We keep getting asked for a battery transfer cart on rails by press shops and steel stockholders. They have to get dies, coils and plate from one crane bay to the next, and forklifts cross the track all day. It must carry 70 t at 20 m/min on level track, with 7 kW of drive and three hours of running per charge from the 72 V chargers they already own. Some loads cover the whole deck and some stand on a footing a metre square in the middle. Long ones land up to 300 mm off centre along the track. We expect to sell about 60 a year.

The track is standard gauge, 1,435 mm, in 50 kg/m rail (152 high, 70 mm head), with the floor level with the rail head and grooves for the flanges. Keep the cart within 2.7 m wide and 4.1 m long, the load surface no higher than 800 mm above the rails, and at least 70 mm clear of the floor apart from the wheels. It can weigh 8 t, because that's what the crane that sets it on the track will lift. It's used and charged indoors, where it stands.

One person on foot drives it. Anyone beside it must be able to stop it, it should stop by itself for something in its path, and a full-speed stop with 70 t on has to take less than 0.3 m. If it dies on a crossing, we need to be able to move it. Works cost should stay under 30,000 euros. We're a welding, machining and gear-cutting shop. Our lathe takes nothing over 300 mm across, and time on the floor mill is scarce, so a frame can go on it only once.

# The design

## What 70 t does to four wheels

I allow 7.0 t for the cart, so 77 t × 9.81 = 755 kN rests on the rails, or 189 kN a wheel. With the payload 300 mm off centre on a 2,400 mm wheelbase, one end takes 62.5% of it. The worst wheel then carries (0.625 × 687 + 34) / 2 = 232 kN. A bought 600 mm crane wheel rated at 245 kN covers that.

There are two load cases for the deck: 687 kN spread over 2.4 × 3.5 m, which is 82 kN/m², and 687 kN on one square metre in the middle.

## Getting a girder past the wheels

The wheels use up most of the height under the deck, so the choice is where the girder goes.

| Question | Option | At the brief's limits | Verdict |
|---|---|---|---|
| Main girders | Wholly above the wheels | 800 high leaves about 125 mm of depth; 163 kN m gives about 290 MPa in the girder alone, and about 210 with a 350 mm strip of deck helping | Too little margin on 235 MPa yield |
| | Deep between the wheels, shallow over them | 500 mm deep: 163 kN m / 3.8 million mm³ = 43 MPa | Chosen |
| Gear stages | Two | 9.7:1 each; a 17-tooth, module 5 pinion needs an 825 mm wheel | The axle is only 300 mm above the rails |
| | Three | Largest gear 380 mm across | Chosen |
| Drive | A motor for each driven wheel | Two motors, reducers and controllers | Loses on cost |
| | One motor, shaft across to the other wheel | One of each | Chosen |
| Cells | Lithium | Lighter, but 8 t doesn't demand it | Loses on cost |
| | Lead-acid | 36 × 23 kg = 828 kg | Chosen |

Each box girder is centred over its wheels. Every wheel runs between two bearings, one under each 15 mm web, so the load goes straight down. Over the wheel the girder is 180 mm deep. A sloping 80 × 25 bar under each web carries the bottom flange up to the bearing pad. Portals between the webs and brackets outside them stiffen both ends of the pads. I estimate about 80 MPa in the plates round the wheel, still to be tested.

Five cross beams, 180 mm deep, join the girders. Under the metre-square footing three of them share the load: 229 kN each gives 42 kN m, or about 136 MPa with a 350 mm strip of deck as top flange. The middle beam will take more than its third, so I reckon on about 150. Their lower flanges are welded to the girder webs in line with diaphragms.

The deck ends up 700 mm above the rails.

## Pulling and stopping 77 t

At 1% rolling resistance the cart needs 7.6 kN. The motor gives 67 N m at 1,000 rpm. Gears of 19/89, 18/83 and 17/74 make 94.0:1, so the pull is 67 × 94.0 × 0.92 / 0.3 = 19.3 kN. The 11.7 kN left over accelerates the cart at 0.15 m/s². Speed is 1,000 / 94.0 × π × 0.6 = 20.0 m/min.

A 120 N m spring-applied brake on the motor gives 120 × 94.0 / 0.92 = 12.3 kN m at the axle, because gear losses help a stop. That figure sizes the parts in its path:

- **Shrink disc on the right axle:** 16.5 kN m.
- **Gear couplings to the left wheel:** 7.5 kN m rated and 15 peak, enough if one wheel takes everything.
- **Torque pin:** 418 mm from the axle, so 12.3 / 0.418 = 29 kN, shared by two 20 kN rubber bushes.

The reducer hangs on the axle, so frame flexing doesn't load its gears. Its case reaches 215 mm below the axle and clears the floor by 85 mm. We cut gears ourselves, so we make it.

The floating shaft has a crowned coupling at each end, so the two axles needn't line up exactly.

## Battery, gas and cables

Thirty-six 2 V cells of 400 Ah make 72 V and 28.8 kWh. Three hours at the rated 115 A takes 345 Ah. The cells stand in one tray that lifts out through the large hatch. The cradles under it leave 830 mm clear for a tray 804 mm wide.

Charging gas needs 28 × 0.055 × 36 × 8 = 444 cm² of opening. Ten windows high in the far end plate give 511.

The electrical cabinet hangs outside the right girder, under the deck's overhang. Cables cross that girder in two box tubes and run to the ends through conduits, so none lies on the deck or floor.

## Driving it on foot

A radio handset drives the cart, and the cabinet has a socket for a pendant. A sunk stop button sits near each corner. Each end has a distance sensor, a lamp with sounder, and a travel switch that reads a floor magnet. There is no encoder: the controller holds the speed and the driver places the cart by eye.

## What we make and how

At 60 a year nothing pays for press tools. Plate is laser-cut, bar is sawn, and castings come from sand moulds.

| Pieces | Material | Process and what it asks |
|---|---|---|
| Deck, webs, ribs, hatches, hooks, towing eyes | S235 | Laser; edges that hands meet are broken 0.4 mm |
| Side channels, ledges, haunch bars | S235 | Sawn from stock sections |
| Bearing pads | S235 | Faced after welding, all eight in one set-up |
| Axles, floating and hollow shafts | 42CrMo4 | Turned, seats ground |
| Bearing housings | Ductile iron | Sand-cast, milled |
| Gear case, cover, lantern | Cast iron | Sand-cast with draft, machined |
| Gears and pinions | 16MnCr5 | Hobbed, case-hardened, ground on seats and bores |
| Axle gear, 380 mm | 16MnCr5 | Too big for the lathe: flame-cut and milled |
| Cabinet, sensor hoods and brackets | DC01 | Laser, folded |
| Wheels, bearings, motor with brake, couplings, cells, switchgear | – | Bought |

## Building and servicing

1. Weld the girders, then lay the deck face down and weld everything to it.
2. Relieve stress, machine the pads and paint.
3. Build the wheel units, with the reducer and motor on the right driven one, and bolt them to the pads.
4. Fit the torque pin, floating shaft, cabinet and cables.
5. Turn the cart over onto the rails and lower the battery in.

The small hatch opens over the brake, whose locking hand lever frees a dead cart. A freed cart still takes 7.6 kN to roll, so each end has two towing eyes for a two-leg chain, welded on in line with the girders' inner webs. A chain can't hold 77 t back, and the stop buttons do nothing while the lever is locked. From 10 m/min the cart rolls on 0.14 m at 1% resistance, and twice as far at half that, so pull it no faster, keep everyone out of its way and set the brake again once it stands. Oil plugs are reached from under the near end.

## Against the brief

What the table or the list under it still calls for comes before the first sale; the model doesn't have it yet.

| Target | Verdict |
|---|---|
| 70 t, 300 mm off centre | Met at the wheels, narrowly: 232 of 245 kN, and in a brake stop about 242 with the load's centre 0.5 m above the deck, or 245 at 0.9 m. Ask the buyer how high it lies; above that, the wheels need a higher rating. Missed so far at the frame's haunch corners, below |
| Whole-deck load | Met in girders and beams: 56 and about 10 kN m, against 163 and 42 under the footing; the haunch corners are open, below |
| Metre-square footing | Met in the beams by calculation, about 150 of 235 MPa, to be tested. Not shown at the large hatch: the footing's last 70 mm, about 45 kN, rests on its edge, and hatch, ledge and welds have to be worked out for that. Missed so far at the haunch corners, below |
| 20 m/min, 7 kW, 72 V | Met: 20.0 m/min, with 19.3 kN of pull for the 7.6 needed |
| Chargers already owned | Open: the buyer must tell us their charging curve, which has to suit valve-regulated cells, their current, at most 63 A, and their plug |
| Three hours | Met on level track: 7.6 kN draws about 45 A, so 80% of 400 Ah lasts about 7 h. At 115 A throughout it would last 2.8 h at most; current and capacity to be tested |
| Gauge and rail | Met on gauge: the flange flank stands 5 mm off the rail head. The grooves must clear a flange 25 mm deep that reaches up to 33 mm from the head; ask for their size. The tread overhangs the head by 62 mm with no clearance over the floor: it must be narrower, or the floor lower there |
| 2.7 × 4.1 m | Met: 2.40 × 3.67 m over the sensors |
| Deck under 800 mm | Met: 700 |
| 70 mm floor clearance | Met: 80, under the battery cradles and the cabinet cover |
| 8 t | Met on the 7.0 t estimate; weigh the first one |
| Stop in 0.3 m | 41 kN on 77 t gives 0.10 m plus brake delay, about 0.15; to be tested |
| Anyone can stop it | Met: a button at most 1.7 m away along either side |
| Stops for obstacles | Missed in part: one sensor at the middle of each end, about 600 mm up, covers neither the 2.4 m of width nor things lying low. Each end needs detection low down and across the full width; its kind, height and wiring have to be worked out, and it weighs on the 30,000 euros |
| Moving a dead cart | Missed in part: the lever frees the brake and each end has towing eyes, but a load that covers the small hatch must come off first. The brake needs a release in reach beside a loaded deck; the pull, travel, path and lock of a cable to the lever have to be worked out |
| Charging indoors | Met only if the chargers end at 8 A or less: 444 cm² needed, 511 cut, of which about 463 is clear of the hatch ledge just behind. A higher end current needs larger windows |
| 30,000 euros | Not costed: purchases, material and shop hours have to be added up; one drive, lead-acid cells, bought wheels and our own gears serve it |

These weak spots remain:

- The sharp corner where haunch bar meets pad may reach 200 to 245 MPa locally. We grind that weld's toe and should gauge the first frame. The upper figure passes the yield, 225 MPa in a bar 25 mm thick, and returns with every load, so the frame misses its duty here: the corner's shape and fatigue life have to be worked out, and the corner made stronger until that life suffices.
- A laden emergency stop needs a rail friction of about 41 / 272 = 0.15 when the load sits 300 mm towards the idle wheels and the cart runs that way, so oily rails lengthen it. Below about 0.06 it passes 0.3 m: measure the friction on the buyer's rails, and if it's that low, the idle wheels need brakes too.
- The hatches take spread loads (about 77 MPa in the large one's ribs), not point loads. A die's foot or a timber on a hatch is a miss: hatches and ledges must be built to carry it, and the load on one foot, and a structure for it in the 90 mm over the battery, have to be worked out.
- An eye bolt left in a hatch would stand 63 mm proud and tilt the load, so each hatch has four bought rings that fold into pans, below the deck's surface. From a single ring the large hatch, 202 kg, would tip over the open battery. Its four stand 600 by 900 mm apart, and a four-leg sling with legs of 1 m keeps it level; all four legs must be hooked in. The pans gather dirt and need sweeping out.
- The axle gear and hollow shaft are reamed together, so they're replaced as a pair.

design.py (build123d, millimetres) builds the pieces and their assembly, and ends with product, the parts list, where each made piece names the folder of its shop programs. Its other words: bodies: what moves as one, the first standing still; joins: how the copies of a body hold; joints: a tree, each at 0 in the pose drawn; lifts_off: kept on by its weight, or free to be pulled out; couples: gears, screws, belts and cables; cables: drawn only; order: each copy with the way it comes from, and how far; show: about six seconds of the product at work; stands: false if it is held, hung or bolted down; mounted: what a wall, door or bench holds; carries: the load of its use; yearly: how many are made in a year; spec: the ratings, loads, sizes and flows of such a product; drives: what moves each axis; tools: tool points with their payload; tolerances: datums, sizes and fits that matter, by piece. Part 1 of 4:

FILE: design.py
"""Battery rail transfer cart, 70 t: x across the track, y along it, z up from the foot of the rails."""
import math
from collections import namedtuple

from build123d import *


# ---------------------------------------------------------------- track and main sizes
GAUGE = 1435
RAIL_H, RAIL_HEAD, RAIL_FOOT, RAIL_WEB = 152, 70, 132, 15.5  # 50 kg/m rail, GB/T 2585; the shop floor is poured level with its head
RAIL_L, TRAVEL = 6250, 1500
RAIL_X = (GAUGE + RAIL_HEAD) / 2
DECK_W, DECK_L, DECK_H, DECK_LIP = 2400, 3500, 700, 15
WHEELBASE, WHEEL_D, WHEEL_W, FLANGE_H, FLANGE_T = 2400, 600, 160, 25, 25
HEAVY, WEB_T, PLATE, LIGHT = 20, 15, 12, 5  # plate thicknesses
EDGE_BREAK = 0.4  # ground on the cut edges that a hand meets, before welding and paint
DECK_Z, AXLE_Z, AXLE_Y = RAIL_H + DECK_H, RAIL_H + WHEEL_D / 2, WHEELBASE / 2
UNDER = DECK_Z - HEAVY
FLANGE_PLAY = 3  # at the flange's root; its flank stands 5 off the rail's head
WHEEL_X = GAUGE / 2 - FLANGE_PLAY - FLANGE_T + WHEEL_W / 2
SIDE_X, END_Y = DECK_W / 2 - DECK_LIP, DECK_L / 2 - DECK_LIP
INNER_Y = END_Y - PLATE

# ---------------------------------------------------------------- deck, hatches and end plates
Hatch = namedtuple("Hatch", "x y w l screws rings")  # four lifting rings each, so that a hatch hangs level from a four-leg sling
SMALL = Hatch(-300, -1020, 380, 480, [(-160, 0), (160, 0)], [(x, y) for y in (-115, 115) for x in (-65, 65)])
LARGE = Hatch(0, 1055, 960, 1250, [(x, y) for y in (-590, 590) for x in (-390, 390)], [(x, y) for y in (-450, 450) for x in (-300, 300)])
RING_HOLE, RING_PAN, RING_FLANGE = 90, (89, 80, 19.5), (114, 6)  # a lifting ring folds into its pan (outside, inside, height), whose flange bears under the hatch
HATCH_GAP, HATCH_R = 2.5, 6
LEDGE_W, LEDGE_LAP = 90, 30
HATCH_RIB, HATCH_RIB_Y = (800, 60), (-330, 110, -110, 330)
SKIRT_H, APRON_H = 220, 300
APRON_X = (450, 527, 970, 1150)
CHANNEL_W, CHANNEL_T = 80, 9
VENT, VENT_R, VENT_DROP, VENT_FIRST, VENT_PITCH, VENTS_A_SIDE = (80, 65), 10, 12, 120, 105, 5

# ---------------------------------------------------------------- girders and beams
# Under 70 t and a side load of 28 kN on a wheel, the plates round its cut-out work at about 80 MPa.
GIRDER_W, GIRDER_H, GIRDER_END_H, SOLE_W = 300, 500, 180, 340
BELLY_Y, HAUNCH_BAR = 720, (80, 25)  # a flat bar under each web carries the bottom flange on from the sole to the bearing pad
# A stiffener frame stands over each end of the pads: how far from the axle, its depth over the wheel, its corners, and its reach under the deck beside the girder.
PORTAL_Y, PORTAL_H, PORTAL_R, PORTAL_REACH = 200, 105, 20, 90
GIRDER_IN, GIRDER_OUT = WHEEL_X - GIRDER_W / 2, WHEEL_X + GIRDER_W / 2
BEARING_U = (GIRDER_W - WEB_T) / 2  # a bearing lies under each web, this far from the middle of its wheel
BAY, END_BAY_Y, SNIPE = 350, 1500, 12
DIAPHRAGM_Y = [k * BAY for k in range(-2, 3)]
BEAM_Y = [-END_BAY_Y, -2 * BAY, -BAY, 0, BAY]
BEAM_H, BEAM_W = GIRDER_END_H, 100
STRINGER_X, STRINGER_H = (-30, 250), 120
RIB_Y = [(-AXLE_Y, 0, AXLE_Y, -BAY, BAY), (-AXLE_Y, 0, AXLE_Y)]  # right and left; beside the cabinet, ribs take the place of the gussets
OVERHANG = SIDE_X - CHANNEL_T - GIRDER_OUT
DUCT_DROP, DUCT, DUCT_L = 90, (150, 100, 5, 10), GIRDER_W + 20  # box tube: wide, high, wall, corner
DUCT_Z, DUCT_Y, TUBE_PLAY = UNDER - DUCT_DROP, (-1.5 * BAY, 1.5 * BAY), 1  # a tube lies on the floor of its hole
CONDUIT_D, CONDUIT_WALL, CONDUIT_L, CONDUIT_X, CONDUIT_Y = 32, 2, 900, 525, 1090
CONDUIT_Z = DUCT_Z - DUCT[1] / 2 + DUCT[2] + CONDUIT_D / 2
CONDUIT_HOLE = (CONDUIT_X, CONDUIT_Z + TUBE_PLAY / 2 - UNDER)
TRIM_L = DUCT[0] - 22  # on the ducts' edges, where cables cross them
HOOK_THROAT, HOOK_THROAT_D, HOOK_LIP = (235, -390), 50, 20  # its lip is flush with the deck's edge
TOW_EYE, TOW_R, TOW_HOLE, TOW_OUT, TOW_DROP = (80, 100), 30, 30, 45, 100  # a towing eye's reach and height, its corners, its hole and how far out that lies, and its middle under the deck

# ---------------------------------------------------------------- wheel units
WHEEL_BORE, HUB_D, RIM_D, WHEEL_WEB, FLANK, ROOT_R, WHEEL_EDGE = 130, 210, 500, 44, 10, 6, 3
HOUSING_EARS, EAR_R, FOOT_CLAMPS = [(-108, -108), (108, -108)], 12, [(-118, 112), (118, 112)]  # the casting is screwed down through these to be cut
JOURNAL, BEARING_D, BEARING_W = 120, 215, 58  # 22224, ISO 15
COLLAR_D, SEAL_D, SEAL_W = 140, 170, 12  # lip seal, DIN 3760
HOUSING_R, HOUSING_W, FOOT_H, FOOT_T, FOOT_L, FOOT_W = 142, 78, 150, 40, 420, 110
FOOT_BOLTS = [(x, z) for x in (-180, 180) for z in (-28, 28)]
SHIM_T = 2
PAD_T = UNDER - GIRDER_END_H - AXLE_Z - FOOT_H - SHIM_T
CAP_D, CAP_T, CAP_SCREWS = 270, 12, (245, 6)
CAP_SPIGOT = (HOUSING_W - BEARING_W) / 2
ESCAPE_D, ESCAPE_AT = 6, (0, -92)  # spent grease leaves each housing by a hole under its seal
RETAINER_D, RETAINER_SCREWS = 138, (70, 3)
RETAINER_WASHER, HOUSING_WASHER = (13, 19.5, 2), (25.3, 39, 3.4)  # wedge-lock pairs, DIN 25201-4
SEAT_U, OUTER_U = BEARING_U - BEARING_W / 2, BEARING_U + BEARING_W / 2
SLEEVE_L = SEAT_U - WHEEL_W / 2
STUB_U = OUTER_U + SLEEVE_L
DRIVE_D, GUIDE_D, GUIDE_L = 95, 97, 45  # the hollow shaft is clamped on the first and rides on the second; between them it is 2 clear
SHRINK_D, SHRINK_L, SHRINK_SCREWS = 197, 53, (158, 10)  # shrink disc, size 120: 16.5 kN m on 95, against 12.3 in a laden brake stop
COUPLING_BORE, COUPLING_HUB, COUPLING_GAP, COUPLING_HUB_D, FLOAT_D = 85, 107, 5, 122, 95
COUPLING_D, COUPLING_FLANGE, COUPLING_BOLTS, FITTED_D = 213, 19, (181, 6), 13
Key = namedtuple("Key", "w h l sunk")  # parallel keys, DIN 6885
WHEEL_KEY, COUPLING_KEY, SHEAR_KEY = Key(32, 18, 140, 11), Key(22, 14, 100, 9), Key(20, 12, 80, 5)
THIRD_KEY, SECOND_KEY, INPUT_KEY, MOTOR_KEY = Key(18, 11, 40, 7), Key(12, 8, 25, 5), Key(8, 7, 36, 4), Key(10, 8, 40, 5)

# ---------------------------------------------------------------- reducer; its own x runs along the track, y up, z along the axle
CASE_X, CASE_HALF, CASE_R = 473, 83, 215
CASE_TAIL, CASE_CHAMFER, CASE_WALL, CASE_FLOOR, CASE_EDGE, DRAFT = 420, 120, 16, 12, 5, 1.5
FACE_Z, MOTOR_FACE_Z, COVER_FACE_Z, AXLE_BOSS_Z = 68, 107, 100, 44  # machined faces from the joint
Gear = namedtuple("Gear", "module teeth z0 z1")  # spur, 20 degrees
PINION_1, WHEEL_1 = Gear(2, 19, -62, -28), Gear(2, 89, -60, -30)
PINION_2, WHEEL_2 = Gear(3, 18, 16, 66), Gear(3, 83, 18, 63)
PINION_3, WHEEL_3 = Gear(5, 17, -65, 10), Gear(5, 74, -63, 7)
BACKLASH = 0.05  # taken off each tooth, in modules
THIRD_WAY, SECOND_WAY, INPUT_WAY = -15, 65, -45  # the direction from each shaft to the next faster one
RATIO = WHEEL_1.teeth / PINION_1.teeth * WHEEL_2.teeth / PINION_2.teeth * WHEEL_3.teeth / PINION_3.teeth
Bearing = namedtuple("Bearing", "bore d w")  # ISO 15
B6205, NJ207, NJ210, B61924 = Bearing(25, 52, 15), Bearing(35, 72, 17), Bearing(50, 90, 20), Bearing(120, 165, 22)
INPUT_SEAL, AXLE_SEAL = Bearing(25, 47, 7), Bearing(120, 150, 12)  # DIN 3760
END_PLAY, SEAT_PLAY = 0.4, 0.02  # the outer rings slide in their seats (H7)
SECOND_SEAT, THIRD_SEAT, BULL_SEAT, INPUT_D = 40, 60, 130, 24
BULL_HOLES = (250, 6)  # the blank is screwed down through these to be cut
BULL_FLANGE_D, BULL_FLANGE_T, BULL_SCREWS, BULL_HEAD = 194, 33, (162, 6), (20, 13)  # the axle gear is screwed to a flange of the hollow shaft
# Six dowels between the screws take 12.3 kN m at 126 MPa. Their holes are reamed through the flange into the gear once the two are screwed together; the cover's boss keeps them in
BULL_DOWEL, BULL_DOWEL_DEPTH, BULL_DOWEL_SUNK = (16, 50), 20.5, 3
PRY_AT, PRY_D, PRY_DEPTH = [(230, CASE_R + 3), (30, -CASE_R - 3)], 20, 4  # notches in the joint, to lever the cover off its dowels
TORQUE_AT, PIN_D, BUSH_D, BUSH_L, BUSH_NOSE, ARM_PLAY = (380, 175), 30, 50, 80, 3, 2
ARM_Z = CASE_HALF + BUSH_NOSE + ARM_PLAY
KEEPER_SCREWS = [(-22, 27), (22, 27)]
OIL_PORTS = dict(breather=(-20, 170), glass=(-165, 50), drain=(-30, -180))  # in reach from under the near end; at the glass, the oil reaches every mesh and bearing
LANTERN_L, LANTERN_D, LANTERN_PILOT, LANTERN_FLANGE = 148, 180, 104, 16  # the input jaw runs 4 clear of the case
MOTOR_FLANGE, MOTOR_PILOT, MOTOR_BOLTS, MOTOR_SHAFT = 250, 180, (215, 4), (38, 80)  # IEC 60072 face flange FT215, tapped M12, with the shaft of frame 132
MOTOR_D, MOTOR_L, MOTOR_GLANDS, MOTOR_GLAND_REACH = 260, 400, (-94, -138, -182, -226), 205
COWL_SEAT, COWL_GAP, COWL_LUG = MOTOR_D / 2 - 8, 8, 20  # the cowl stands on four lugs, and the fan's air leaves between them along the shell
RELEASE_WAY, RELEASE_L, RELEASE_Z = 60, 300, 50  # the brake's hand lever leans up under the small hatch
JAW_D, JAW_HUB, JAW_GAP, JAW_SCREW = 80, 45, 24, (8, 10)
MOTOR_Z = -MOTOR_FACE_Z - LANTERN_L
JAW_Z = MOTOR_Z + MOTOR_SHAFT[1] + JAW_GAP / 2
HOLLOW_Z = (-MOTOR_FACE_Z - 6 - SHRINK_L, WHEEL_X - STUB_U - CASE_X)
COUPLING_X = (CASE_X + HOLLOW_Z[0] - COUPLING_HUB - COUPLING_GAP, -WHEEL_X + STUB_U + COUPLING_HUB + COUPLING_GAP)
FLOAT_L = COUPLING_X[0] - COUPLING_X[1] - 2 * COUPLING_GAP
MOTOR_NM, MOTOR_RPM, EFFICIENCY = 67, 1000, 0.92

# ---------------------------------------------------------------- battery
CELL, POLE_H, CELL_ROWS, BATTERY_Y = (198, 101, 402), 23, 9, 1090  # IEC 60254-2, series L
LINK_PITCH, LINK_W, LINK_T = CELL[1], 24, 3
POLE_X = (CELL[0] - LINK_PITCH) / 2
CRADLE_Y, CRADLE_Z, CRADLE_BAR, CRADLE_GAP = [BATTERY_Y + k * 380 for k in (-1, 0, 1)], RAIL_H + 80, 50, 830
BEARER_X, BEARER_W, TRAY_L, TRAY_H, TRAY_T, TRAY_BOLT_Y = (-300, 0, 300), 80, 1000, 370, 5, 482
TRAY_Z = CRADLE_Z + CRADLE_BAR + PLATE
TRAY_END_PLAY = 5  # between the rows of cells and the tray's welded ends, in all
TRAY_IN_W, TRAY_IN_L = 4 * CELL[0] + 2, CELL_ROWS * CELL[1] + TRAY_END_PLAY
POLE_Z = TRAY_Z + TRAY_T + CELL[2] + POLE_H
TRAY_END_T, LIFT_X, LIFT_Z, LIFT_HOLE, LIFT_R, LIFT_BASE = 8, 270, CELL[2] + 65, 35, 35, 60  # four ears, their holes above the poles
CUP_R, CUP_H, CUP_SKIRT, POLE_CAP = 16, 13, 8, (25, 14)  # a connector's rubber cup over each pole, and the insulated head of its screw
TRAY_FACE_Y = BATTERY_Y - TRAY_IN_L / 2 - TRAY_END_T
PLUG, PLUG_AT, PLUG_POLES, PLUG_SCREWS = (110, 83, 40), (85, 310), 34, (-25, 25)  # on the tray's near end, from the middle of its lower edge; EN 1175, DIN 43589
FUSE_BOX, FUSE_BOX_AT, FUSE_BOX_SCREWS = (150, 60, PLUG[2]), (-150, PLUG_AT[1] - PLUG_POLES / 2), (-50, 50)
TRAY_SCREWS = [(at[0] + x, at[1]) for at, screws in ((PLUG_AT, PLUG_SCREWS), (FUSE_BOX_AT, FUSE_BOX_SCREWS)) for x in screws]
TRAY_SCREW_GRIP = 13

# ---------------------------------------------------------------- cabinet; its own x runs along the track, y up, z outward
CABINET_W, CABINET_H, CABINET_DEPTH, SHEET, CABINET_RIM = 640, 330, 170, 2, 20
BOSS_D, BOSS_L, CABINET_Z = 30, 30, RAIL_H + 265
CABINET_X = GIRDER_OUT + BOSS_L
CABINET_BOLTS = [(x, y) for x in (-210, 210) for y in (-35, 135)]
DOOR_W, DOOR_H, DOOR_T = CABINET_W + 2 * CABINET_RIM, CABINET_H + 2 * CABINET_RIM, 3
COVER_SCREWS = [(x * (CABINET_W + CABINET_RIM) / 2, y * (CABINET_H + CABINET_RIM) / 2) for x in (0, 1) for y in (-1, 1)]
RIM_T, GASKET_T, COVER_SPACER = 6, 3, (6.4, 10, 2)  # the cover shuts on its spacers, which squeezes the foam by a third
HINGE_D, HINGE_L, HINGE_PIN, HINGE_LEAF, HINGE_Y = 12, 30, 6, 4, (-125, 125)  # it swings out about its near edge
CABINET_HOLE = 12
PANEL, POST_Z, WIRE_Z, EAR_T = (610, 300, 6), 90, 80, 5
PANEL_Z = SHEET + PANEL[2]
COVER_Z = CABINET_DEPTH + RIM_T + COVER_SPACER[2]
Gland = namedtuple("Gland", "end y z thread lane")  # in the far (1) or near (-1) wall, open to a spanner; lane: how far along the cart its cable rises to the duct
GLANDS = dict(plus=Gland(1, 100, WIRE_Z, 25, 490), minus=Gland(1, -75, WIRE_Z, 25, 520), a1=Gland(-1, -60, WIRE_Z, 25, 550), a2=Gland(-1, -118, WIRE_Z, 25, 578),
              rear=Gland(1, 134, 130, 16, 565), front=Gland(-1, 134, WIRE_Z, 16, 472), brake=Gland(-1, 50, WIRE_Z, 16, 497), field=Gland(-1, -8, WIRE_Z, 16, 522))
CHARGE_AT, CHARGE_D = (-122, 122), 40  # in the far wall: height, depth
POSTS = dict(isolator_in=(270, GLANDS["plus"].y), isolator_out=(270, 0), charge_in=(270 - LINK_PITCH, GLANDS["plus"].y), charge_out=(119, GLANDS["plus"].y),
             main_in=(270 - LINK_PITCH, 0), main_out=(119, 0), control_in=(164, -48), control_out=(116, -48),
             chopper_plus=(119 - LINK_PITCH, 0), chopper_minus=(119 - LINK_PITCH, GLANDS["minus"].y), chopper_a1=(-168, GLANDS["a1"].y), chopper_a2=(-168, GLANDS["a2"].y))
BUS_LINKS = [("isolator_in", "charge_in"), ("isolator_out", "main_in"), ("main_out", "chopper_plus")]
Device = namedtuple("Device", "at size ears")
DEVICES = dict(chopper=Device((-75, -55), (220, 150, 55), [(x, y) for x in (-70, 70) for y in (-83, 83)]),
               radio=Device((52, 82), (66, 100, 45), [(0, -58), (0, 58)]),
               converter=Device((150, -115), (110, 66, 35), [(-63, 0), (63, 0)]),
               main=Device((144, 0), (80, 56, 58), [(-48, 0), (48, 0)]),
               charge=Device((144, GLANDS["plus"].y), (80, 36, 58), [(0, -26), (0, 26)]),
               control=Device((140, -48), (72, 24, 58), [(-44, 0), (44, 0)]),
               isolator=Device((270, 50), (44, 134, 58), [(0, -75), (0, 75)]))
DEVICE_SCREWS = [(d.at[0] + x, d.at[1] + y) for d in DEVICES.values() for x, y in d.ears]
BOARD, BOARD_AT, BOARD_LIFT, HEADER_H = (190, 100, 1.6), (-95, 92), 10, 9
BOARD_HOLES = [(x, y) for x in (-90, 0, 90) for y in (-45, 45)]
BOARD_SCREWS = [(BOARD_AT[0] + x, BOARD_AT[1] + y) for x, y in BOARD_HOLES]
BOARD_PLUGS = dict(front=(-45, 42), rear=(45, 42), key=(-80, 26), charge=(80, -10), brake=(-74, -42), controller=(-36, -42), supply=(20, -42), coil=(38, -42), radio=(65, -42))
COVER_PORTS = dict(key=(-190, 100, 22), gauge=(-110, 100, 52), pendant=(-30, 100, 22), aerial=(110, 100, 16), handle=(*DEVICES["isolator"].at, 22))
POCKET_AT, HANDSET = (40, -110), (61, 156, 50)
SPINDLE_D, HANDLE_SQUARE, HANDLE_NECK, HANDLE_DEPTH = 20, 12, 24, 14  # the isolator's handle stays in the cover, and slips off its spindle
SPINDLE_TIP = COVER_Z + DOOR_T - HANDLE_NECK + HANDLE_DEPTH - PANEL_Z

# ---------------------------------------------------------------- fittings at each end
SENSOR_W, SENSOR_H, SENSOR_REACH, SENSOR_Z = 45, 143, 100, RAIL_H + 592
SENSOR_BODY, SENSOR_PLUG_Z = (74, 92), SENSOR_Z + 21
SENSOR_SCREWS = [(50, SENSOR_Z + 52), (70, SENSOR_Z - 10)]  # how far before the end plate, how high
BRACKET_T, BRACKET_X, BRACKET_Z = 3, 46, SENSOR_Z + 7
BRACKET_SCREWS = [(35, BRACKET_Z - 50), (35, BRACKET_Z + 50)]
LAMP_X, LAMP_Y, LAMP_D, LAMP_TOP, LAMP_RIM, LAMP_TIP = -475, -1640, 130, RAIL_H + 470, RAIL_H + 377, RAIL_H + 275
LAMP_SCREWS, LAMP_THREAD = [(LAMP_X, LAMP_Y + y) for y in (-22, 22)], 12
SHELF_X, SHELF_DEPTH = (LAMP_X - 50, -260), 125
BOX_AT, BOX = (-335, LAMP_Y - 20), (90, 70, 55)
BOX_SCREWS = [(BOX_AT[0] + x, BOX_AT[1]) for x in (-53, 53)]
POST_X, POST_W, POST_FOOT = 910, 56, RAIL_H + 115
POST_L = UNDER - GIRDER_END_H - POST_FOOT
SWITCH, SWITCH_Y, SWITCH_Z, SWITCH_SCREWS = (32, 40, 90), -INNER_Y + 25, POST_FOOT + 53, (-28, 28)
MAGNET, MAGNET_AT = (80, 120, RAIL_H), (POST_X + SWITCH[0] / 2, SWITCH_Y - TRAVEL + 200)  # flush with the floor; the cart stops within 150 of it
STOP_Y, STOP_Z = -LAMP_Y, RAIL_H + 620  # a stop button at each corner, in the side channels
CUP_D, CUP_BORE, CUP_DEPTH, STOP_HOLE = 66, 50, 10, 22.5  # a cup sinks each stop button behind the deck's edge; its hole is to IEC 60947-5-1
STOP_X = SIDE_X - CHANNEL_T - CUP_DEPTH
CLIP_REACH, LOW_CLIPS, HIGH_CLIPS = 27, (-770, 0, 300, 600), (-100, 250)  # cable clips behind the end plates
CLIP_Y, LOW_CLIP_Z, HIGH_CLIP_Z = CLIP_REACH - INNER_Y, UNDER - SKIRT_H + 18, UNDER - 50

CLAMP_D, CLAMP_HEAD, CLAMP_DEPTH, DRILL_POINT = 8.5, 18, 8, 0.3  # a hole for a screw that holds the work, its sunk head, and a drill's cone in diameters
TAP_DRILL = {3: 2.5, 5: 4.2, 6: 5, 8: 6.8, 10: 8.5, 12: 10.2, 16: 14, 24: 21}
ON_Z0, TO_Z0 = (Align.CENTER, Align.CENTER, Align.MIN), (Align.CENTER, Align.CENTER, Align.MAX)


# ================================================================ geometry shared by several pieces
def polar(radius, angle, about=(0, 0)):
    return about[0] + radius * math.cos(math.radians(angle)), about[1] + radius * math.sin(math.radians(angle))


def circle_of(pattern, start=0):
    """The points of a bolt circle (diameter, count)."""
    return [polar(pattern[0] / 2, start + k * 360 / pattern[1]) for k in range(pattern[1])]


def centres(pinion, wheel):
    return pinion.module * (pinion.teeth + wheel.teeth) / 2


def tip_d(gear):
    return gear.module * (gear.teeth + 2)


THIRD_AT = polar(centres(PINION_3, WHEEL_3), THIRD_WAY)
SECOND_AT = polar(centres(PINION_2, WHEEL_2), SECOND_WAY, THIRD_AT)
INPUT_AT = polar(centres(PINION_1, WHEEL_1), INPUT_WAY, SECOND_AT)
LANTERN_SCREWS = [polar(65, a) for a in (60, 120, 240, 300)]
CASE_SCREWS = [*(polar(CASE_R + 1, a) for a in (112.5, 157.5, 202.5, 247.5)), (110, -197), (292, -196), (402, -88), (402, 90), (260, 197), (110, 197)]
CASE_CLAMPS = [CASE_SCREWS[k] for k in (0, 3, 5, 7)]  # each half is screwed down through these to be cut
CASE_DOWELS = [(185, 197), (350, -139)]
DOWEL_SLOT = (12, 10.02)  # the cover is located by the first dowel, and clocked by the second in a slot that points at the first
DOWEL_WAY = math.degrees(math.atan2(CASE_DOWELS[0][1] - CASE_DOWELS[1][1], CASE_DOWELS[0][0] - CASE_DOWELS[1][0]))


def mirrored(half):
    """An outline from its right half."""
    return [*half, *((-x, y) for x, y in reversed(half))]


def corners(sketch, *points):
    return [sketch.vertices().sort_by_distance((x, y, 0))[0] for x, y in points]


def cut_edges(plate):
    """The edges of a plate's outline and windows, on both faces."""
    flats = plate.faces().filter_by(Plane.XY).sort_by(Axis.Z)
    return [edge for face in (flats[0], flats[-1]) for wire in face.wires() if len(wire.edges()) > 1 for edge in wire.edges()]


def tapped(d, depth):
    """Blind tapped holes at the current locations, drilled deeper than the thread."""
    CounterBoreHole(TAP_DRILL[d] / 2, d / 2, depth, depth + 0.5 * d + 1)


def clamp_hole(through):
    """The room of a clamping hole, down from a face at z = 0, with its screw's head sunk."""
    shank, head = CLAMP_D / 2, CLAMP_HEAD / 2
    with BuildPart() as room:
        revolve(profile((0, 0), (0, -through), (shank, -through), (shank, -CLAMP_DEPTH - 2 * DRILL_POINT * (head - shank)), (head, -CLAMP_DEPTH), (head, 0)), Axis.Z)
    return room.part


def faces_of(low, high):
    """Both faces of a piece, each with its z outward."""
    return [Location((0, 0, high)), Location((0, 0, low), (0, 180, 0))]


def keyseat(key, d, z):
    """A round-ended seat on the +x side of a shaft of diameter d."""
    with BuildSketch(Plane.YZ.offset(d / 2 - key.sunk)) as seat:
        with Locations((0, z)):
            SlotOverall(key.l, key.w, rotation=90)
    return seat.sketch


def keyway_depth(key, d):
    return d / 2 - key.sunk + key.h + 0.3


def keyway(key, d):
    """The section of a keyway on the +x side of a bore of diameter d."""
    with BuildSketch() as way:
        Rectangle(keyway_depth(key, d), key.w, align=(Align.MIN, Align.CENTER))
    return way.sketch


Turned = namedtuple("Turned", "start outside inside edge", defaults=((), 1))  # outside, inside: (diameter, the z at which it ends)


def contour(start, steps, edge, bore=False, stock=None):
    """(radius, z) along a row of diameters, with a lead-in chamfer on each proud corner. stock: what some diameters keep a side."""
    way, points = (-1 if bore else 1), []
    for k, (d, end) in enumerate(steps):
        begin, more = (steps[k - 1][1] if k else start), (stock or {}).get(d, 0)
        for z, beside, inward in ((begin, k - 1, 1), (end, k + 1, -1)):
            rise = way * (d - steps[beside][0]) / 2 if 0 <= beside < len(steps) else 2 * edge
            cut = min(edge, rise / 2, (end - begin) / 3)
            if d and cut > 0.1:
                points += [(d / 2 - way * cut, z), (d / 2 + way * more, z + inward * (cut + more))][::inward]
            else:
                points.append((d / 2 + way * more, z))
    return points


def half_section(turned):
    inside = turned.inside or [(0, turned.outside[-1][1])]
    return profile(*contour(turned.start, turned.outside, turned.edge), *contour(turned.start, inside, turned.edge, bore=True)[::-1])


def profile(*points):
    """A half section from (radius, z), to revolve about z."""
    with BuildSketch(Plane.XZ) as half:
        Polygon(*points, align=None)
    return half.sketch


def tooth_flank(gear):
    """(radius, angle from the tooth's middle) of the root fillet that the hob leaves, and of the involute above it."""
    m, pitch, pressure = gear.module, gear.module * gear.teeth / 2, math.radians(20)
    half, nose = (math.pi / 4 - BACKLASH / 2) * m, 0.25 * m
    depth = 1.25 * m - nose
    along = half + depth * math.tan(pressure) + nose / math.cos(pressure)
    fillet_points = []
    for k in range(5):
        lean = (math.pi / 2 - pressure) * k / 4
        x, y = -depth * math.tan(lean) - nose * math.sin(lean), pitch - depth - nose * math.cos(lean)
        fillet_points.append((math.hypot(x, y), math.atan2(x, y) + (along + depth * math.tan(lean)) / pitch))
    base, start = pitch * math.cos(pressure), fillet_points[-1][0]
    involute = lambda r: math.tan(math.acos(min(base / r, 1))) - math.acos(min(base / r, 1))
    radii = [start + (pitch + m - start) * (k / 5) ** 1.4 for k in range(1, 6)]
    return fillet_points, [fillet_points[-1], *((r, half / pitch + involute(pitch) - involute(r)) for r in radii)]


def toothed(gear):
    """The section of a gear that has a tooth on +x."""
    root, flank = tooth_flank(gear)
    step = 360 / gear.teeth
    side = lambda points, way: [polar(r, way * math.degrees(a)) for r, a in points]
    with BuildLine() as tooth:
        for way in (-1, 1):
            Spline(side(root, way))
            Spline(side(flank, way))
        ThreePointArc(side(flank, -1)[-1], (tip_d(gear) / 2, 0), side(flank, 1)[-1])
        Line(side(root, 1)[0], polar(root[0][0], step - math.degrees(root[0][1])))
    return Face(Wire([e.rotate(Axis.Z, k * step) for k in range(gear.teeth) for e in tooth.edges()])).moved(Pos(0, 0, gear.z0))


Folded = namedtuple("Folded", "w h t flanges holes wing", defaults=((), 0))
# w, h: the flat of the base; inside radius = t. flanges: (direction, from, to along the edge, height); wing: how much wider they are above the bend.
# holes: (None, x, y, d) in the base, (direction, along, height, d) in a flange.


def flange_reach(sheet, direction):
    return (sheet.h if direction % 180 else sheet.w) / 2


def folded(sheet):
    t = sheet.t
    with BuildSketch(Plane.XZ) as bend:
        with Locations((0, 2 * t)):
            Circle(2 * t)
            Circle(t, mode=Mode.SUBTRACT)
        Rectangle(2 * t, 2 * t, align=(Align.MIN, Align.MIN), mode=Mode.INTERSECT)
    with BuildPart() as piece:
        Box(sheet.w, sheet.h, t, align=ON_Z0)
        for direction, first, last, height in sheet.flanges:
            edge = Rot(0, 0, direction) * Pos(flange_reach(sheet, direction), (first + last) / 2)
            extrude(bend.sketch.moved(edge), (last - first) / 2, both=True)
            with Locations(edge * Pos(1.5 * t, 0, 2 * t)):
                Box(t, last - first, height - 2 * t, align=ON_Z0)
            if sheet.wing:
                with Locations(edge * Pos(1.5 * t, 0, 3 * t)):
                    Box(t, last - first + 2 * sheet.wing, height - 3 * t, align=ON_Z0)
        for direction, u, v, d in sheet.holes:
            at = Pos(u, v) if direction is None else Rot(0, 0, direction) * Pos(flange_reach(sheet, direction) + t, u, v) * Rot(0, 90, 0)
            with Locations(at):
                Cylinder(d / 2, t, align=ON_Z0, mode=Mode.SUBTRACT)
    return piece.part


def flat_bar(width, thickness, length, holes=(), thread=12):
    """Length along y, with tapped holes at (x, y)."""
    with BuildPart() as bar:
        Box(width, length, thickness, align=ON_Z0)
        if holes:
            with Locations(*holes):
                Hole(thread / 2)
    return bar.part


# ================================================================ frame
def make_deck():
    with BuildPart() as deck:
        with BuildSketch():
            RectangleRounded(DECK_W, DECK_L, HATCH_R)
            for hatch in (SMALL, LARGE):
                with Locations((hatch.x, hatch.y)):
                    RectangleRounded(hatch.w, hatch.l, HATCH_R + HATCH_GAP, mode=Mode.SUBTRACT)
        extrude(amount=HEAVY)
        chamfer(cut_edges(deck), EDGE_BREAK)
    return deck.part


def hatch_plate(hatch):
    with BuildPart() as plate:
        with BuildSketch():
            RectangleRounded(hatch.w - 2 * HATCH_GAP, hatch.l - 2 * HATCH_GAP, HATCH_R)
        extrude(amount=HEAVY)
        chamfer(cut_edges(plate), EDGE_BREAK)
        with Locations(*hatch.rings):
            Hole(RING_HOLE / 2)
        with Locations(*[(x, y, HEAVY) for x, y in hatch.screws]):
            CounterSinkHole(13.5 / 2, 26.9 / 2, counter_sink_angle=90)  # ISO 10642 M12
    return plate.part


def make_small_hatch():
    return hatch_plate(SMALL)


def make_large_hatch():
    return hatch_plate(LARGE)


def make_hatch_rib():
    length, depth = HATCH_RIB
    with BuildPart() as rib:
        with BuildSketch():
            Polygon(*mirrored([(length / 2, 0), (length / 2, -depth / 3), (length / 2 - 2 * depth, -depth)]), align=None)
        extrude(amount=PLATE, dir=(0, 0, 1))
    return rib.part


def ledge_at(size):
    """From the middle of an opening to the middle of the ledge under its edge."""
    return size / 2 + LEDGE_LAP - LEDGE_W / 2


SMALL_LEDGE_HOLES = [(SMALL.screws[1][0] - ledge_at(SMALL.w), 0)]
LARGE_LEDGE_HOLES = [(y - ledge_at(LARGE.l), x) for x, y in LARGE.screws if y > 0]


def make_small_side_ledge():
    return flat_bar(LEDGE_W, HEAVY, SMALL.l + 2 * LEDGE_LAP, SMALL_LEDGE_HOLES)


def make_small_end_ledge():
    return flat_bar(LEDGE_W, HEAVY, 2 * ledge_at(SMALL.w) - LEDGE_W)


def make_large_end_ledge():
    return flat_bar(LEDGE_W, HEAVY, LARGE.w + 2 * LEDGE_LAP, LARGE_LEDGE_HOLES)


def make_large_side_ledge():
    return flat_bar(LEDGE_W, HEAVY, 2 * ledge_at(LARGE.l) - LEDGE_W)


def end_plate(vents=()):
    """It stops at the channels' webs, so that each corner shows its welded seam."""
    (rise_in, low_in, low_out, rise_out), edge = APRON_X, SIDE_X - CHANNEL_T
    with BuildPart() as plate:
        with BuildSketch():
            Polygon(*mirrored([(edge, 0), (edge, -SKIRT_H), (rise_out, -SKIRT_H), (low_out, -APRON_H), (low_in, -APRON_H), (rise_in, -SKIRT_H)]), align=None)
        extrude(amount=PLATE, dir=(0, 0, 1))
        if vents:
            with BuildSketch():
                with Locations(*vents):
                    RectangleRounded(*VENT, VENT_R)
            extrude(amount=PLATE, mode=Mode.SUBTRACT)
        chamfer(cut_edges(plate), EDGE_BREAK)
        with Locations(*[(x, z - UNDER) for x, z in BRACKET_SCREWS]):
            Hole(6 / 2)
        with Locations((0, SENSOR_PLUG_Z - UNDER)):
            Hole(16 / 2)  # M16 x 1.5 for the sensor's gland
    return plate.part


def make_end_plate():
    return end_plate()


def make_vented_end_plate():  # the far one
    return end_plate([(side * (VENT_FIRST + k * VENT_PITCH), -VENT_DROP - VENT[1] / 2) for side in (-1, 1) for k in range(VENTS_A_SIDE)])


CHANNEL_Z = UNDER - SKIRT_H / 2
CHANNEL_HOLES = [(end * STOP_Y, CHANNEL_Z - STOP_Z) for end in (-1, 1)]


def make_side_channel():
    with BuildPart() as channel:
        with BuildSketch(Plane.YZ):
            Rectangle(SKIRT_H, CHANNEL_W, align=(Align.CENTER, Align.MIN))
            with Locations((0, CHANNEL_T)):
                Rectangle(SKIRT_H - 2 * CHANNEL_T, CHANNEL_W, align=(Align.CENTER, Align.MIN), mode=Mode.SUBTRACT)
        extrude(amount=INNER_Y, both=True)
        with Locations(*CHANNEL_HOLES):
            Hole(CUP_BORE / 2)
    return channel.part


BUTTON_CUP = Turned(0, [(CUP_D, CUP_DEPTH + LIGHT)], [(CUP_BORE, CUP_DEPTH), (0, CUP_DEPTH + LIGHT)])


def make_button_cup():
    with BuildPart() as cup:
        revolve(half_section(BUTTON_CUP), Axis.Z)
        Hole(STOP_HOLE / 2)
    return cup.part


def make_girder_top():
    return flat_bar(GIRDER_W, HEAVY, 2 * INNER_Y)


def make_girder_sole():
    with BuildPart() as sole:
        Box(SOLE_W, 2 * BELLY_Y, HEAVY, align=ON_Z0)
        chamfer(cut_edges(sole), EDGE_BREAK)
    return sole.part


HAUNCH_TOP, HAUNCH_FOOT = (AXLE_Y - FOOT_L / 2, -GIRDER_END_H), (BELLY_Y, HEAVY - GIRDER_H)
HAUNCH_L = math.dist(HAUNCH_TOP, HAUNCH_FOOT)
HAUNCH_SLOPE = math.degrees(math.asin((HAUNCH_TOP[1] - HAUNCH_FOOT[1]) / HAUNCH_L))


def make_haunch_flange():
    """Along x, under y = 0; its ends are mitred to butt on the sole and on the pad."""
    wide, thick = HAUNCH_BAR
    mitre = thick * math.tan(math.radians(HAUNCH_SLOPE))
    with BuildPart() as flange:
        with BuildSketch():
            Polygon((0, 0), (-mitre, -thick), (HAUNCH_L - mitre, -thick), (HAUNCH_L, 0), align=None)
        extrude(amount=wide / 2, both=True)
    return flange.part


def make_girder_web():
    half = [(INNER_Y, -HEAVY), (INNER_Y, -GIRDER_END_H), HAUNCH_TOP, HAUNCH_FOOT]
    with BuildPart() as web:
        with BuildSketch():
            Polygon(*mirrored(half), align=None)
            with Locations(*[(y, TUBE_PLAY / 2 - DUCT_DROP) for y in DUCT_Y]):
                RectangleRounded(DUCT[0] + TUBE_PLAY, DUCT[1] + TUBE_PLAY, DUCT[3], mode=Mode.SUBTRACT)
        extrude(amount=WEB_T, dir=(0, 0, 1))
    return web.part


def diaphragm(depth, hole):
    with BuildPart() as plate:
        with BuildSketch() as outline:
            with Locations((0, -HEAVY - depth / 2)):
                Rectangle(GIRDER_W - 2 * WEB_T, depth)
                chamfer(outline.vertices(), SNIPE)
                Circle(hole / 2, mode=Mode.SUBTRACT)
        extrude(amount=PLATE)
    return plate.part


def make_diaphragm():
    return diaphragm(GIRDER_H - 2 * HEAVY, 100)


def make_end_diaphragm():
    return diaphragm(GIRDER_END_H - HEAVY, 40)


PAD_LEDGE = (FOOT_W - WEB_T) / 2  # how far a pad stands out on each side of its web


def make_wheel_portal():
    """It straddles the wheel between the webs, and stands on both pads."""
    web = GIRDER_W / 2 - WEB_T
    half = [(web, -HEAVY), (web, -GIRDER_END_H), (web - PAD_LEDGE, -GIRDER_END_H), (web - PAD_LEDGE, -PORTAL_H)]
    with BuildPart() as portal:
        with BuildSketch() as outline:
            Polygon(*mirrored(half), align=None)
            chamfer(corners(outline, *mirrored(half[:2])), SNIPE)
            fillet(corners(outline, *mirrored(half[3:])), PORTAL_R)
        extrude(amount=WEB_T, dir=(0, 0, 1))
    return portal.part


def make_pad_bracket():
    with BuildPart() as bracket:
        with BuildSketch() as outline:
            Polygon((0, 0), (0, -GIRDER_END_H), (PAD_LEDGE, -GIRDER_END_H), (PORTAL_REACH, 0), align=None)
            chamfer(outline.vertices().group_by(Axis.X)[0], SNIPE)
        extrude(amount=WEB_T)
    return bracket.part


PAD_SLOT, PAD_SLOT_L = SHEAR_KEY.h - SHEAR_KEY.sunk - SHIM_T + 0.5, SHEAR_KEY.l + 4  # longer than the key, so that a housing finds its own place along the axle


def make_bearing_pad():
    with BuildPart() as pad:
        Box(FOOT_L, FOOT_W, PAD_T, align=TO_Z0)
        with Locations(*FOOT_BOLTS):
            Hole(24 / 2)
        with BuildSketch():
            SlotOverall(PAD_SLOT_L, SHEAR_KEY.w, rotation=90)
        extrude(amount=-PAD_SLOT, mode=Mode.SUBTRACT)
    return pad.part


def make_shim():
    with BuildPart() as shim:
        with BuildSketch():
            RectangleRounded(FOOT_L, FOOT_W, 5)
            with Locations(*FOOT_BOLTS):
                Circle(26 / 2, mode=Mode.SUBTRACT)
            SlotOverall(PAD_SLOT_L, SHEAR_KEY.w + 1, rotation=90, mode=Mode.SUBTRACT)
        extrude(amount=SHIM_T)
    return shim.part


def make_beam_web():
    with BuildPart() as web:
        with BuildSketch():
            with Locations((0, -BEAM_H / 2)):
                Rectangle(2 * GIRDER_IN, BEAM_H - 2 * PLATE)
            with Locations(CONDUIT_HOLE):
                Circle((CONDUIT_D + TUBE_PLAY) / 2, mode=Mode.SUBTRACT)
        extrude(amount=PLATE)
    return web.part


def make_beam_flange():
    return flat_bar(BEAM_W, PLATE, 2 * GIRDER_IN)


def make_stringer():
    reach = (BEAM_Y[1] - BEAM_Y[0]) / 2
    cope, notch = reach - BEAM_W / 2 - 5, PLATE + 5
    with BuildPart() as stringer:
        with BuildSketch() as outline:
            Polygon(*mirrored([(cope, 0), (cope, -notch), (reach - PLATE / 2, -notch), (reach - PLATE / 2, -STRINGER_H)]), align=None)
            fillet(corners(outline, *mirrored([(cope, -notch)])), 6)
        extrude(amount=PLATE, dir=(0, 0, 1))
    return stringer.part


def overhang_outline(*lower_edge):
    """From the girder along the deck, round the channel's upper flange, then back by the lower edge."""
    cope, notch = OVERHANG + CHANNEL_T - CHANNEL_W - 5, CHANNEL_T + 6
    with BuildSketch() as outline:
        Polygon(*[(0, -SNIPE), (SNIPE, 0), (cope, 0), (cope, -notch), (OVERHANG, -notch), (OVERHANG, -GIRDER_END_H), *lower_edge][::-1], align=None)
        fillet(corners(outline, (cope, -notch)), 6)
    return outline.sketch


GUSSET_KNEE = (OVERHANG - CHANNEL_W, -GIRDER_END_H - 20)


def make_rib():
    with BuildPart() as rib:
        extrude(overhang_outline((0, -GIRDER_END_H)), WEB_T)
    return rib.part


def make_gusset():
    with BuildPart() as gusset:
        extrude(overhang_outline(GUSSET_KNEE, (20, 60 - GIRDER_H), (0, 60 - GIRDER_H)), WEB_T)
        chamfer(cut_edges(gusset), EDGE_BREAK)
    return gusset.part


def make_lifting_hook():
    """It reaches out under the channel, so that a sling from a spreader rises at the cart's side."""
    (x, z), radius, neck = HOOK_THROAT, HOOK_THROAT_D / 2, (GUSSET_KNEE[0], -SKIRT_H - 10)
    lip, tip = x + radius + HOOK_LIP, z - 50
    with BuildPart() as hook:
        with BuildSketch() as outline:
            add(overhang_outline(GUSSET_KNEE, neck, (lip, neck[1] - 40), (lip, tip), (0, tip)))
            with Locations(HOOK_THROAT):
                Circle(radius, mode=Mode.SUBTRACT)
                Rectangle(HOOK_THROAT_D, 60, align=(Align.CENTER, Align.MAX), mode=Mode.SUBTRACT)
            fillet(corners(outline, GUSSET_KNEE, neck, (lip, tip), (x + radius, tip), (x - radius, tip)), 8)
            fillet(corners(outline, (lip, neck[1] - 40)), 40)
        extrude(amount=HEAVY)
        chamfer(cut_edges(hook), EDGE_BREAK)
    return hook.part


def make_towing_eye():
    """It stands out from an end plate, in line with a girder's inner web."""
    with BuildPart() as eye:
        with BuildSketch() as outline:
            Rectangle(*TOW_EYE, align=(Align.MIN, Align.CENTER))
            fillet(outline.vertices().group_by(Axis.X)[-1], TOW_R)
            with Locations((TOW_OUT, 0)):
                Circle(TOW_HOLE / 2, mode=Mode.SUBTRACT)
        extrude(amount=HEAVY)
        chamfer(cut_edges(eye), EDGE_BREAK)
    return eye.part


def make_cradle():
    bottom, inner, leg, ledge = CRADLE_Z - UNDER, CRADLE_GAP / 2, CRADLE_GAP / 2 + 85, LARGE.w / 2 + LEDGE_LAP + 8
    outer = [(leg, bottom), (leg, -240), (leg + 60, -170), (GIRDER_IN, -170), (GIRDER_IN, -SNIPE), (GIRDER_IN - SNIPE, 0), (ledge, 0), (ledge, -HEAVY), (inner, -HEAVY)]
    with BuildPart() as cradle:
        with BuildSketch() as outline:
            Polygon(*mirrored([*outer, (inner, bottom + CRADLE_BAR)]), align=None)
            fillet(corners(outline, *mirrored([outer[0], outer[1], (inner, bottom + CRADLE_BAR)])), 30)
            with Locations(CONDUIT_HOLE):
                Circle((CONDUIT_D + TUBE_PLAY) / 2, mode=Mode.SUBTRACT)
        extrude(amount=WEB_T)
        chamfer(cut_edges(cradle), EDGE_BREAK)
    return cradle.part


BEARER_HOLES = [(0, -TRAY_BOLT_Y), (0, TRAY_BOLT_Y)]


def make_bearer():
    return flat_bar(BEARER_W, PLATE, TRAY_L, BEARER_HOLES)


def make_duct():
    wide, high, wall, corner = DUCT
    with BuildPart() as duct:
        with BuildSketch():
            RectangleRounded(wide, high, corner)
            RectangleRounded(wide - 2 * wall, high - 2 * wall, corner - wall, mode=Mode.SUBTRACT)
        extrude(amount=DUCT_L / 2, both=True)
    return duct.part


def make_conduit():
    with BuildPart() as conduit:
        Cylinder(CONDUIT_D / 2, CONDUIT_L)
        Hole(CONDUIT_D / 2 - CONDUIT_WALL)
    return conduit.part


CABINET_BOSS = Turned(0, [(BOSS_D, BOSS_L)])


def make_cabinet_boss():
    with BuildPart() as boss:
        revolve(half_section(CABINET_BOSS), Axis.Z)
        Hole(10 / 2)
    return boss.part


def make_torque_arm():
    top, beam = UNDER - AXLE_Z - TORQUE_AT[1], BEAM_Y[1] + AXLE_Y - TORQUE_AT[0]
    cope, notch, eye = beam - BEAM_W / 2 - 5, PLATE + 5, 40
    with BuildPart() as arm:
        with BuildSketch() as outline:
            Polygon((-eye, -eye), (eye, -eye), (eye, top - BEAM_H + notch), (beam - PLATE / 2, top - BEAM_H + notch), (beam - PLATE / 2, top - notch),
                    (cope, top - notch), (cope, top), (-2 * eye, top), (-eye, eye), align=None)
            fillet(corners(outline, (-eye, -eye), (eye, -eye)), 35)
            fillet(corners(outline, (cope, top - notch), (eye, top - BEAM_H + notch)), 8)
        extrude(amount=WEB_T)
        Hole(PIN_D / 2)
        with Locations(*KEEPER_SCREWS):
            Hole(8 / 2)
    return arm.part


def make_lamp_shelf():
    with BuildPart() as shelf:
        with BuildSketch() as outline:
            with Locations((SHELF_X[0] - LAMP_X, -INNER_Y - LAMP_Y)):
                Rectangle(SHELF_X[1] - SHELF_X[0], SHELF_DEPTH, align=(Align.MIN, Align.MIN))
            fillet(outline.vertices().group_by(Axis.Y)[-1], 10)
            Circle(18 / 2, mode=Mode.SUBTRACT)
            with Locations(*[(x - LAMP_X, y - LAMP_Y) for x, y in LAMP_SCREWS]):
                Circle(5.5 / 2, mode=Mode.SUBTRACT)
        extrude(amount=LIGHT)
        with Locations(*[(x - LAMP_X, y - LAMP_Y) for x, y in BOX_SCREWS]):
            Hole(5 / 2)
    return shelf.part


POST_HOLES = [(POST_W - INNER_Y - SWITCH_Y, SWITCH_Z + z - POST_FOOT) for z in SWITCH_SCREWS]
POST_SECTION = [(0, 0), (POST_W, 0), (POST_W, LIGHT), (LIGHT, LIGHT), (LIGHT, POST_W), (0, POST_W)]


def make_switch_post():
    with BuildPart() as post:
        with BuildSketch():
            Polygon(*POST_SECTION, align=None)
        extrude(amount=POST_L)
        chamfer(post.faces().sort_by(Axis.Z)[0].edges(), EDGE_BREAK)
        with Locations(*[Location((0, y, z), (0, -90, 0)) for y, z in POST_HOLES]):
            Hole(5 / 2, LIGHT)
    return post.part


# ================================================================ wheel units
def wheel_tread():
    """The machined outside, (radius, z) from the flange's back to the outer face; the root has a radius of ROOT_R."""
    back, tread, tip = -WHEEL_W / 2, WHEEL_D / 2, WHEEL_D / 2 + FLANGE_H
    flank = back + FLANGE_T - FLANGE_H * math.tan(math.radians(FLANK))
    return [(tip - WHEEL_EDGE, back), (tip, back + WHEEL_EDGE), (tip, flank), (tread, back + FLANGE_T), (tread, -back - WHEEL_EDGE), (tread - WHEEL_EDGE, -back)]


def wheel_recess(side):
    """The section of the cast hollow between hub and rim on one side."""
    face, floor = side * WHEEL_W / 2, side * WHEEL_WEB / 2
    lean = lambda z: (WHEEL_W / 2 - abs(z)) * math.tan(math.radians(8))
    points = [(HUB_D / 2 + lean(face), face), (HUB_D / 2 + lean(floor), floor), (RIM_D / 2 - lean(floor), floor), (RIM_D / 2 - lean(face), face)]
    with BuildSketch(Plane.XZ) as recess:
        Polygon(*points, align=None)
        fillet(corners(recess, *points[1:3]), 20)
    return recess.sketch


def make_wheel():
    bore = contour(-WHEEL_W / 2, [(WHEEL_BORE, WHEEL_W / 2)], WHEEL_EDGE - 1, bore=True)
    with BuildPart() as wheel:
        with BuildSketch(Plane.XZ) as half:
            Polygon(*wheel_tread(), *bore[::-1], align=None)
            fillet(corners(half, wheel_tread()[3]), ROOT_R)
        revolve(axis=Axis.Z)
        for side in (-1, 1):
            revolve(wheel_recess(side), Axis.Z, mode=Mode.SUBTRACT)
        extrude(keyway(WHEEL_KEY, WHEEL_BORE), WHEEL_W, both=True, mode=Mode.SUBTRACT)
    return wheel.part


JOURNAL_FIT, WHEEL_FIT, COUPLING_FIT = JOURNAL + 0.02, WHEEL_BORE + 0.1, COUPLING_BORE + 0.08  # m6, s6, s6
DRIVE_FIT, GUIDE_FIT = DRIVE_D - 0.02, GUIDE_D - 0.04  # g6, f6
AXLE_END = OUTER_U - 0.5
AXLE_STEPS = [(JOURNAL_FIT, -SEAT_U), (COLLAR_D, -WHEEL_W / 2), (WHEEL_FIT, WHEEL_W / 2 - 1), (JOURNAL_FIT, AXLE_END)]
HOLLOW_U = CASE_X + HOLLOW_Z[0] - WHEEL_X
IDLE_AXLE = Turned(-AXLE_END, AXLE_STEPS)
LEFT_AXLE = Turned(-STUB_U - COUPLING_HUB, [(COUPLING_FIT, -STUB_U), *AXLE_STEPS])
RIGHT_AXLE = Turned(HOLLOW_U - COUPLING_HUB, [(COUPLING_FIT, HOLLOW_U + 1), (DRIVE_FIT, -STUB_U - GUIDE_L), (GUIDE_FIT, -STUB_U), *AXLE_STEPS])

FLOATING_SHAFT = Turned(-FLOAT_L / 2, [(COUPLING_FIT, COUPLING_HUB - FLOAT_L / 2), (FLOAT_D, FLOAT_L / 2 - COUPLING_HUB), (COUPLING_FIT, FLOAT_L / 2)])
IDLE_SEATS = [(WHEEL_KEY, WHEEL_BORE, 0)]
LEFT_SEATS = [*IDLE_SEATS, (COUPLING_KEY, COUPLING_BORE, LEFT_AXLE.start + COUPLING_HUB / 2)]
RIGHT_SEATS = [*IDLE_SEATS, (COUPLING_KEY, COUPLING_BORE, RIGHT_AXLE.start + COUPLING_HUB / 2)]
FLOATING_SEATS = [(COUPLING_KEY, COUPLING_BORE, side * (FLOAT_L - COUPLING_HUB) / 2) for side in (1, -1)]
RETAINER_THREAD = 24


def shaft(turned, seats=(), gear=None, tapped_ends=0):
    with BuildPart() as piece:
        revolve(half_section(turned), Axis.Z)
        for key, d, z in seats:
            extrude(keyseat(key, d, z), key.h, mode=Mode.SUBTRACT)
        if gear:
            with Locations((0, 0, gear.z0)):
                Cylinder(tip_d(gear), gear.z1 - gear.z0, align=ON_Z0, mode=Mode.SUBTRACT)
            extrude(toothed(gear), gear.z1 - gear.z0, dir=(0, 0, 1))
        for end in faces_of(-AXLE_END, AXLE_END)[:tapped_ends]:
            with Locations(end):
                with Locations(*circle_of(RETAINER_SCREWS)):
                    tapped(12, RETAINER_THREAD)
    return piece.part


def make_idle_axle():
    return shaft(IDLE_AXLE, IDLE_SEATS, tapped_ends=2)


def make_left_axle():
    return shaft(LEFT_AXLE, LEFT_SEATS, tapped_ends=1)


def make_right_axle():
    return shaft(RIGHT_AXLE, RIGHT_SEATS, tapped_ends=1)


def make_floating_shaft():
    return shaft(FLOATING_SHAFT, FLOATING_SEATS)


AXLE_SLEEVE = Turned(0, [(COLLAR_D, SLEEVE_L)], [(JOURNAL - 0.06, SLEEVE_L)])


def make_axle_sleeve():
    return shaft(AXLE_SLEEVE)


def make_axle_retainer():
    with BuildPart() as retainer:
        Cylinder(RETAINER_D / 2, PLATE, align=ON_Z0)
        with Locations(*circle_of(RETAINER_SCREWS)):
            Hole(13.5 / 2)
    return retainer.part


HOUSING_BORE, CAP_THREAD, NIPPLE_THREAD, NIPPLE_SEAT = BEARING_D - 0.01, 22, 10, 2  # K7
CAP_RECESS, RECESS_DEPTH, FOOT_STOCK, SPOT_D = CAP_D + 3, 3, 4, 46
HOUSING_NECK, HOUSING_WEB, LUG_X = 150, 34, 148


def housing_casting():
    """Parted in its middle plane, with stock on the foot: a ring on a sole, with a web to each bolt lug."""
    sole, ledge, relief = FOOT_H + FOOT_STOCK, FOOT_H - FOOT_T - 3.5, CAP_RECESS / 2 + 2
    with BuildSketch() as body:
        Circle(HOUSING_R)
        Rectangle(HOUSING_NECK, FOOT_H - 5, align=(Align.CENTER, Align.MIN))
        with Locations(*HOUSING_EARS):
            Circle(EAR_R + 4)
        fillet([v for v in body.vertices() if v.Y < 0 and is_corner(body.sketch, v)], 15)
    with BuildSketch() as web:
        Polygon(*mirrored([(HOUSING_R - 2, 0), (LUG_X + 5, ledge + 5), (LUG_X + 5, FOOT_H - 5)]), align=None)
    with BuildSketch() as foot:
        Polygon(*mirrored([(FOOT_L / 2, sole), (FOOT_L / 2, ledge), (LUG_X, ledge), (LUG_X - 10, relief)]), align=None)
        fillet(foot.vertices(), 5)
        with Locations(*HOUSING_EARS):
            Circle(EAR_R + 1.5)
    with BuildPart() as casting:
        for section, half in ((body, HOUSING_W / 2 + RECESS_DEPTH), (web, HOUSING_WEB / 2), (foot, FOOT_W / 2)):
            add(drafted(section.sketch, half))
        mirror(about=Plane.XY)
    return casting.part


def make_bearing_housing():
    with BuildPart() as housing:
        add(housing_casting())
        split(bisect_by=Plane.XZ.offset(-FOOT_H))
        revolve(profile((0, -HOUSING_W / 2), *contour(-HOUSING_W / 2, [(HOUSING_BORE, HOUSING_W / 2)], 1, bore=True), (0, HOUSING_W / 2)), Axis.Z, mode=Mode.SUBTRACT)
        with Locations(*faces_of(-HOUSING_W / 2, HOUSING_W / 2)):
            Cylinder(CAP_RECESS / 2, RECESS_DEPTH, align=ON_Z0, mode=Mode.SUBTRACT)
            with Locations(*circle_of(CAP_SCREWS)):
                tapped(10, CAP_THREAD)
        with Locations(*HOUSING_EARS, *FOOT_CLAMPS):
            Hole(CLAMP_D / 2)
        with Locations(*[Location((x, FOOT_H - FOOT_T - 5, z), (90, 0, 0)) for x, z in FOOT_BOLTS]):
            CounterBoreHole(25 / 2, SPOT_D / 2, 5, FOOT_T + 5)
        with BuildSketch(Plane.XZ.offset(-FOOT_H)):
            SlotOverall(SHEAR_KEY.l, SHEAR_KEY.w, rotation=90)
        extrude(amount=SHEAR_KEY.sunk, mode=Mode.SUBTRACT)
        with Locations(Location((0, -HOUSING_R, 0), (90, 0, 0))):
            CounterBoreHole(7 / 2, 20 / 2, NIPPLE_SEAT, HOUSING_R - BEARING_D / 2 + 5)
            Hole(8 / 2, NIPPLE_SEAT + NIPPLE_THREAD)  # M8 x 1
    return housing.part


SPIGOT_FIT, SEAL_Z = BEARING_D - 0.08, -4
SEAL_CAP = Turned(-CAP_SPIGOT, [(SPIGOT_FIT, 0), (CAP_D, CAP_T)], [(196, SEAL_Z), (SEAL_D, SEAL_Z + SEAL_W), (COLLAR_D + 6, CAP_T)])
BLIND_CAP = Turned(-CAP_SPIGOT, [(SPIGOT_FIT, 0), (CAP_D, CAP_T), (176, 22)], [(196, 2), (150, 14), (0, 22)])


def bearing_cap(turned):
    with BuildPart() as cap:
        revolve(half_section(turned), Axis.Z)
        with Locations(*circle_of(CAP_SCREWS)):
            Hole(11 / 2)
    return cap.part


def make_seal_cap():
    with BuildPart() as cap:
        add(bearing_cap(SEAL_CAP))
        with Locations(ESCAPE_AT):
            Hole(ESCAPE_D / 2)
    return cap.part


def make_blind_cap():
    return bearing_cap(BLIND_CAP)


# ================================================================ reducer
def case_outline(inset=0):
    nose, tail = CASE_R - inset, CASE_TAIL - inset
    facet, cut = nose * math.tan(math.radians(22.5)), CASE_CHAMFER - inset * (2 - math.sqrt(2))
    return [(tail, nose), (-facet, nose), (-nose, facet), (-nose, -facet), (-facet, -nose), (tail - cut, -nose), (tail, cut - nose)]


def pad_outline(circles):
    """The outline that a belt would take round circles (centre, radius), given anticlockwise."""
    touches = []
    for (a, ra), (b, rb) in zip(circles, [*circles[1:], circles[0]]):
        way = math.degrees(math.atan2(b[1] - a[1], b[0] - a[0]) - math.acos((ra - rb) / math.dist(a, b)))
        touches += [polar(ra, way, a), polar(rb, way, b)]
    with BuildSketch() as pad:
        Polygon(*touches, align=None)
        for centre, radius in circles:
            with Locations(centre):
                Circle(radius)
    return pad.sketch


LANTERN_HOLES = [(INPUT_AT[0] + x, INPUT_AT[1] + y) for x, y in LANTERN_SCREWS]
SHAFT_PAD = [(THIRD_AT, 58), (INPUT_AT, 36), (SECOND_AT, 48)]
LANTERN_PAD = [(THIRD_AT, 58), (LANTERN_HOLES[3], 23), (LANTERN_HOLES[0], 23), (SECOND_AT, 48)]
AXLE_BOSS_R = 95


def case_sections():
    """The outside of the joint, and the room within it."""
    with BuildSketch() as outside:
        Polygon(*case_outline(), align=None)
        fillet(corners(outside, *case_outline()[1:]), 12)
        fillet(corners(outside, case_outline()[0]), CASE_TAIL - TORQUE_AT[0])
    with BuildSketch() as room:
        Polygon(*case_outline(CASE_WALL), align=None)
        with Locations(*CASE_SCREWS, *CASE_DOWELS):
            Circle(15, mode=Mode.SUBTRACT)
        with Locations((TORQUE_AT[0] + 22, TORQUE_AT[1] + 22)):
            RectangleRounded(120, 120, 38, mode=Mode.SUBTRACT)
        fillet([v for v in room.vertices() if is_corner(room.sketch, v)], 8)
    return outside, room
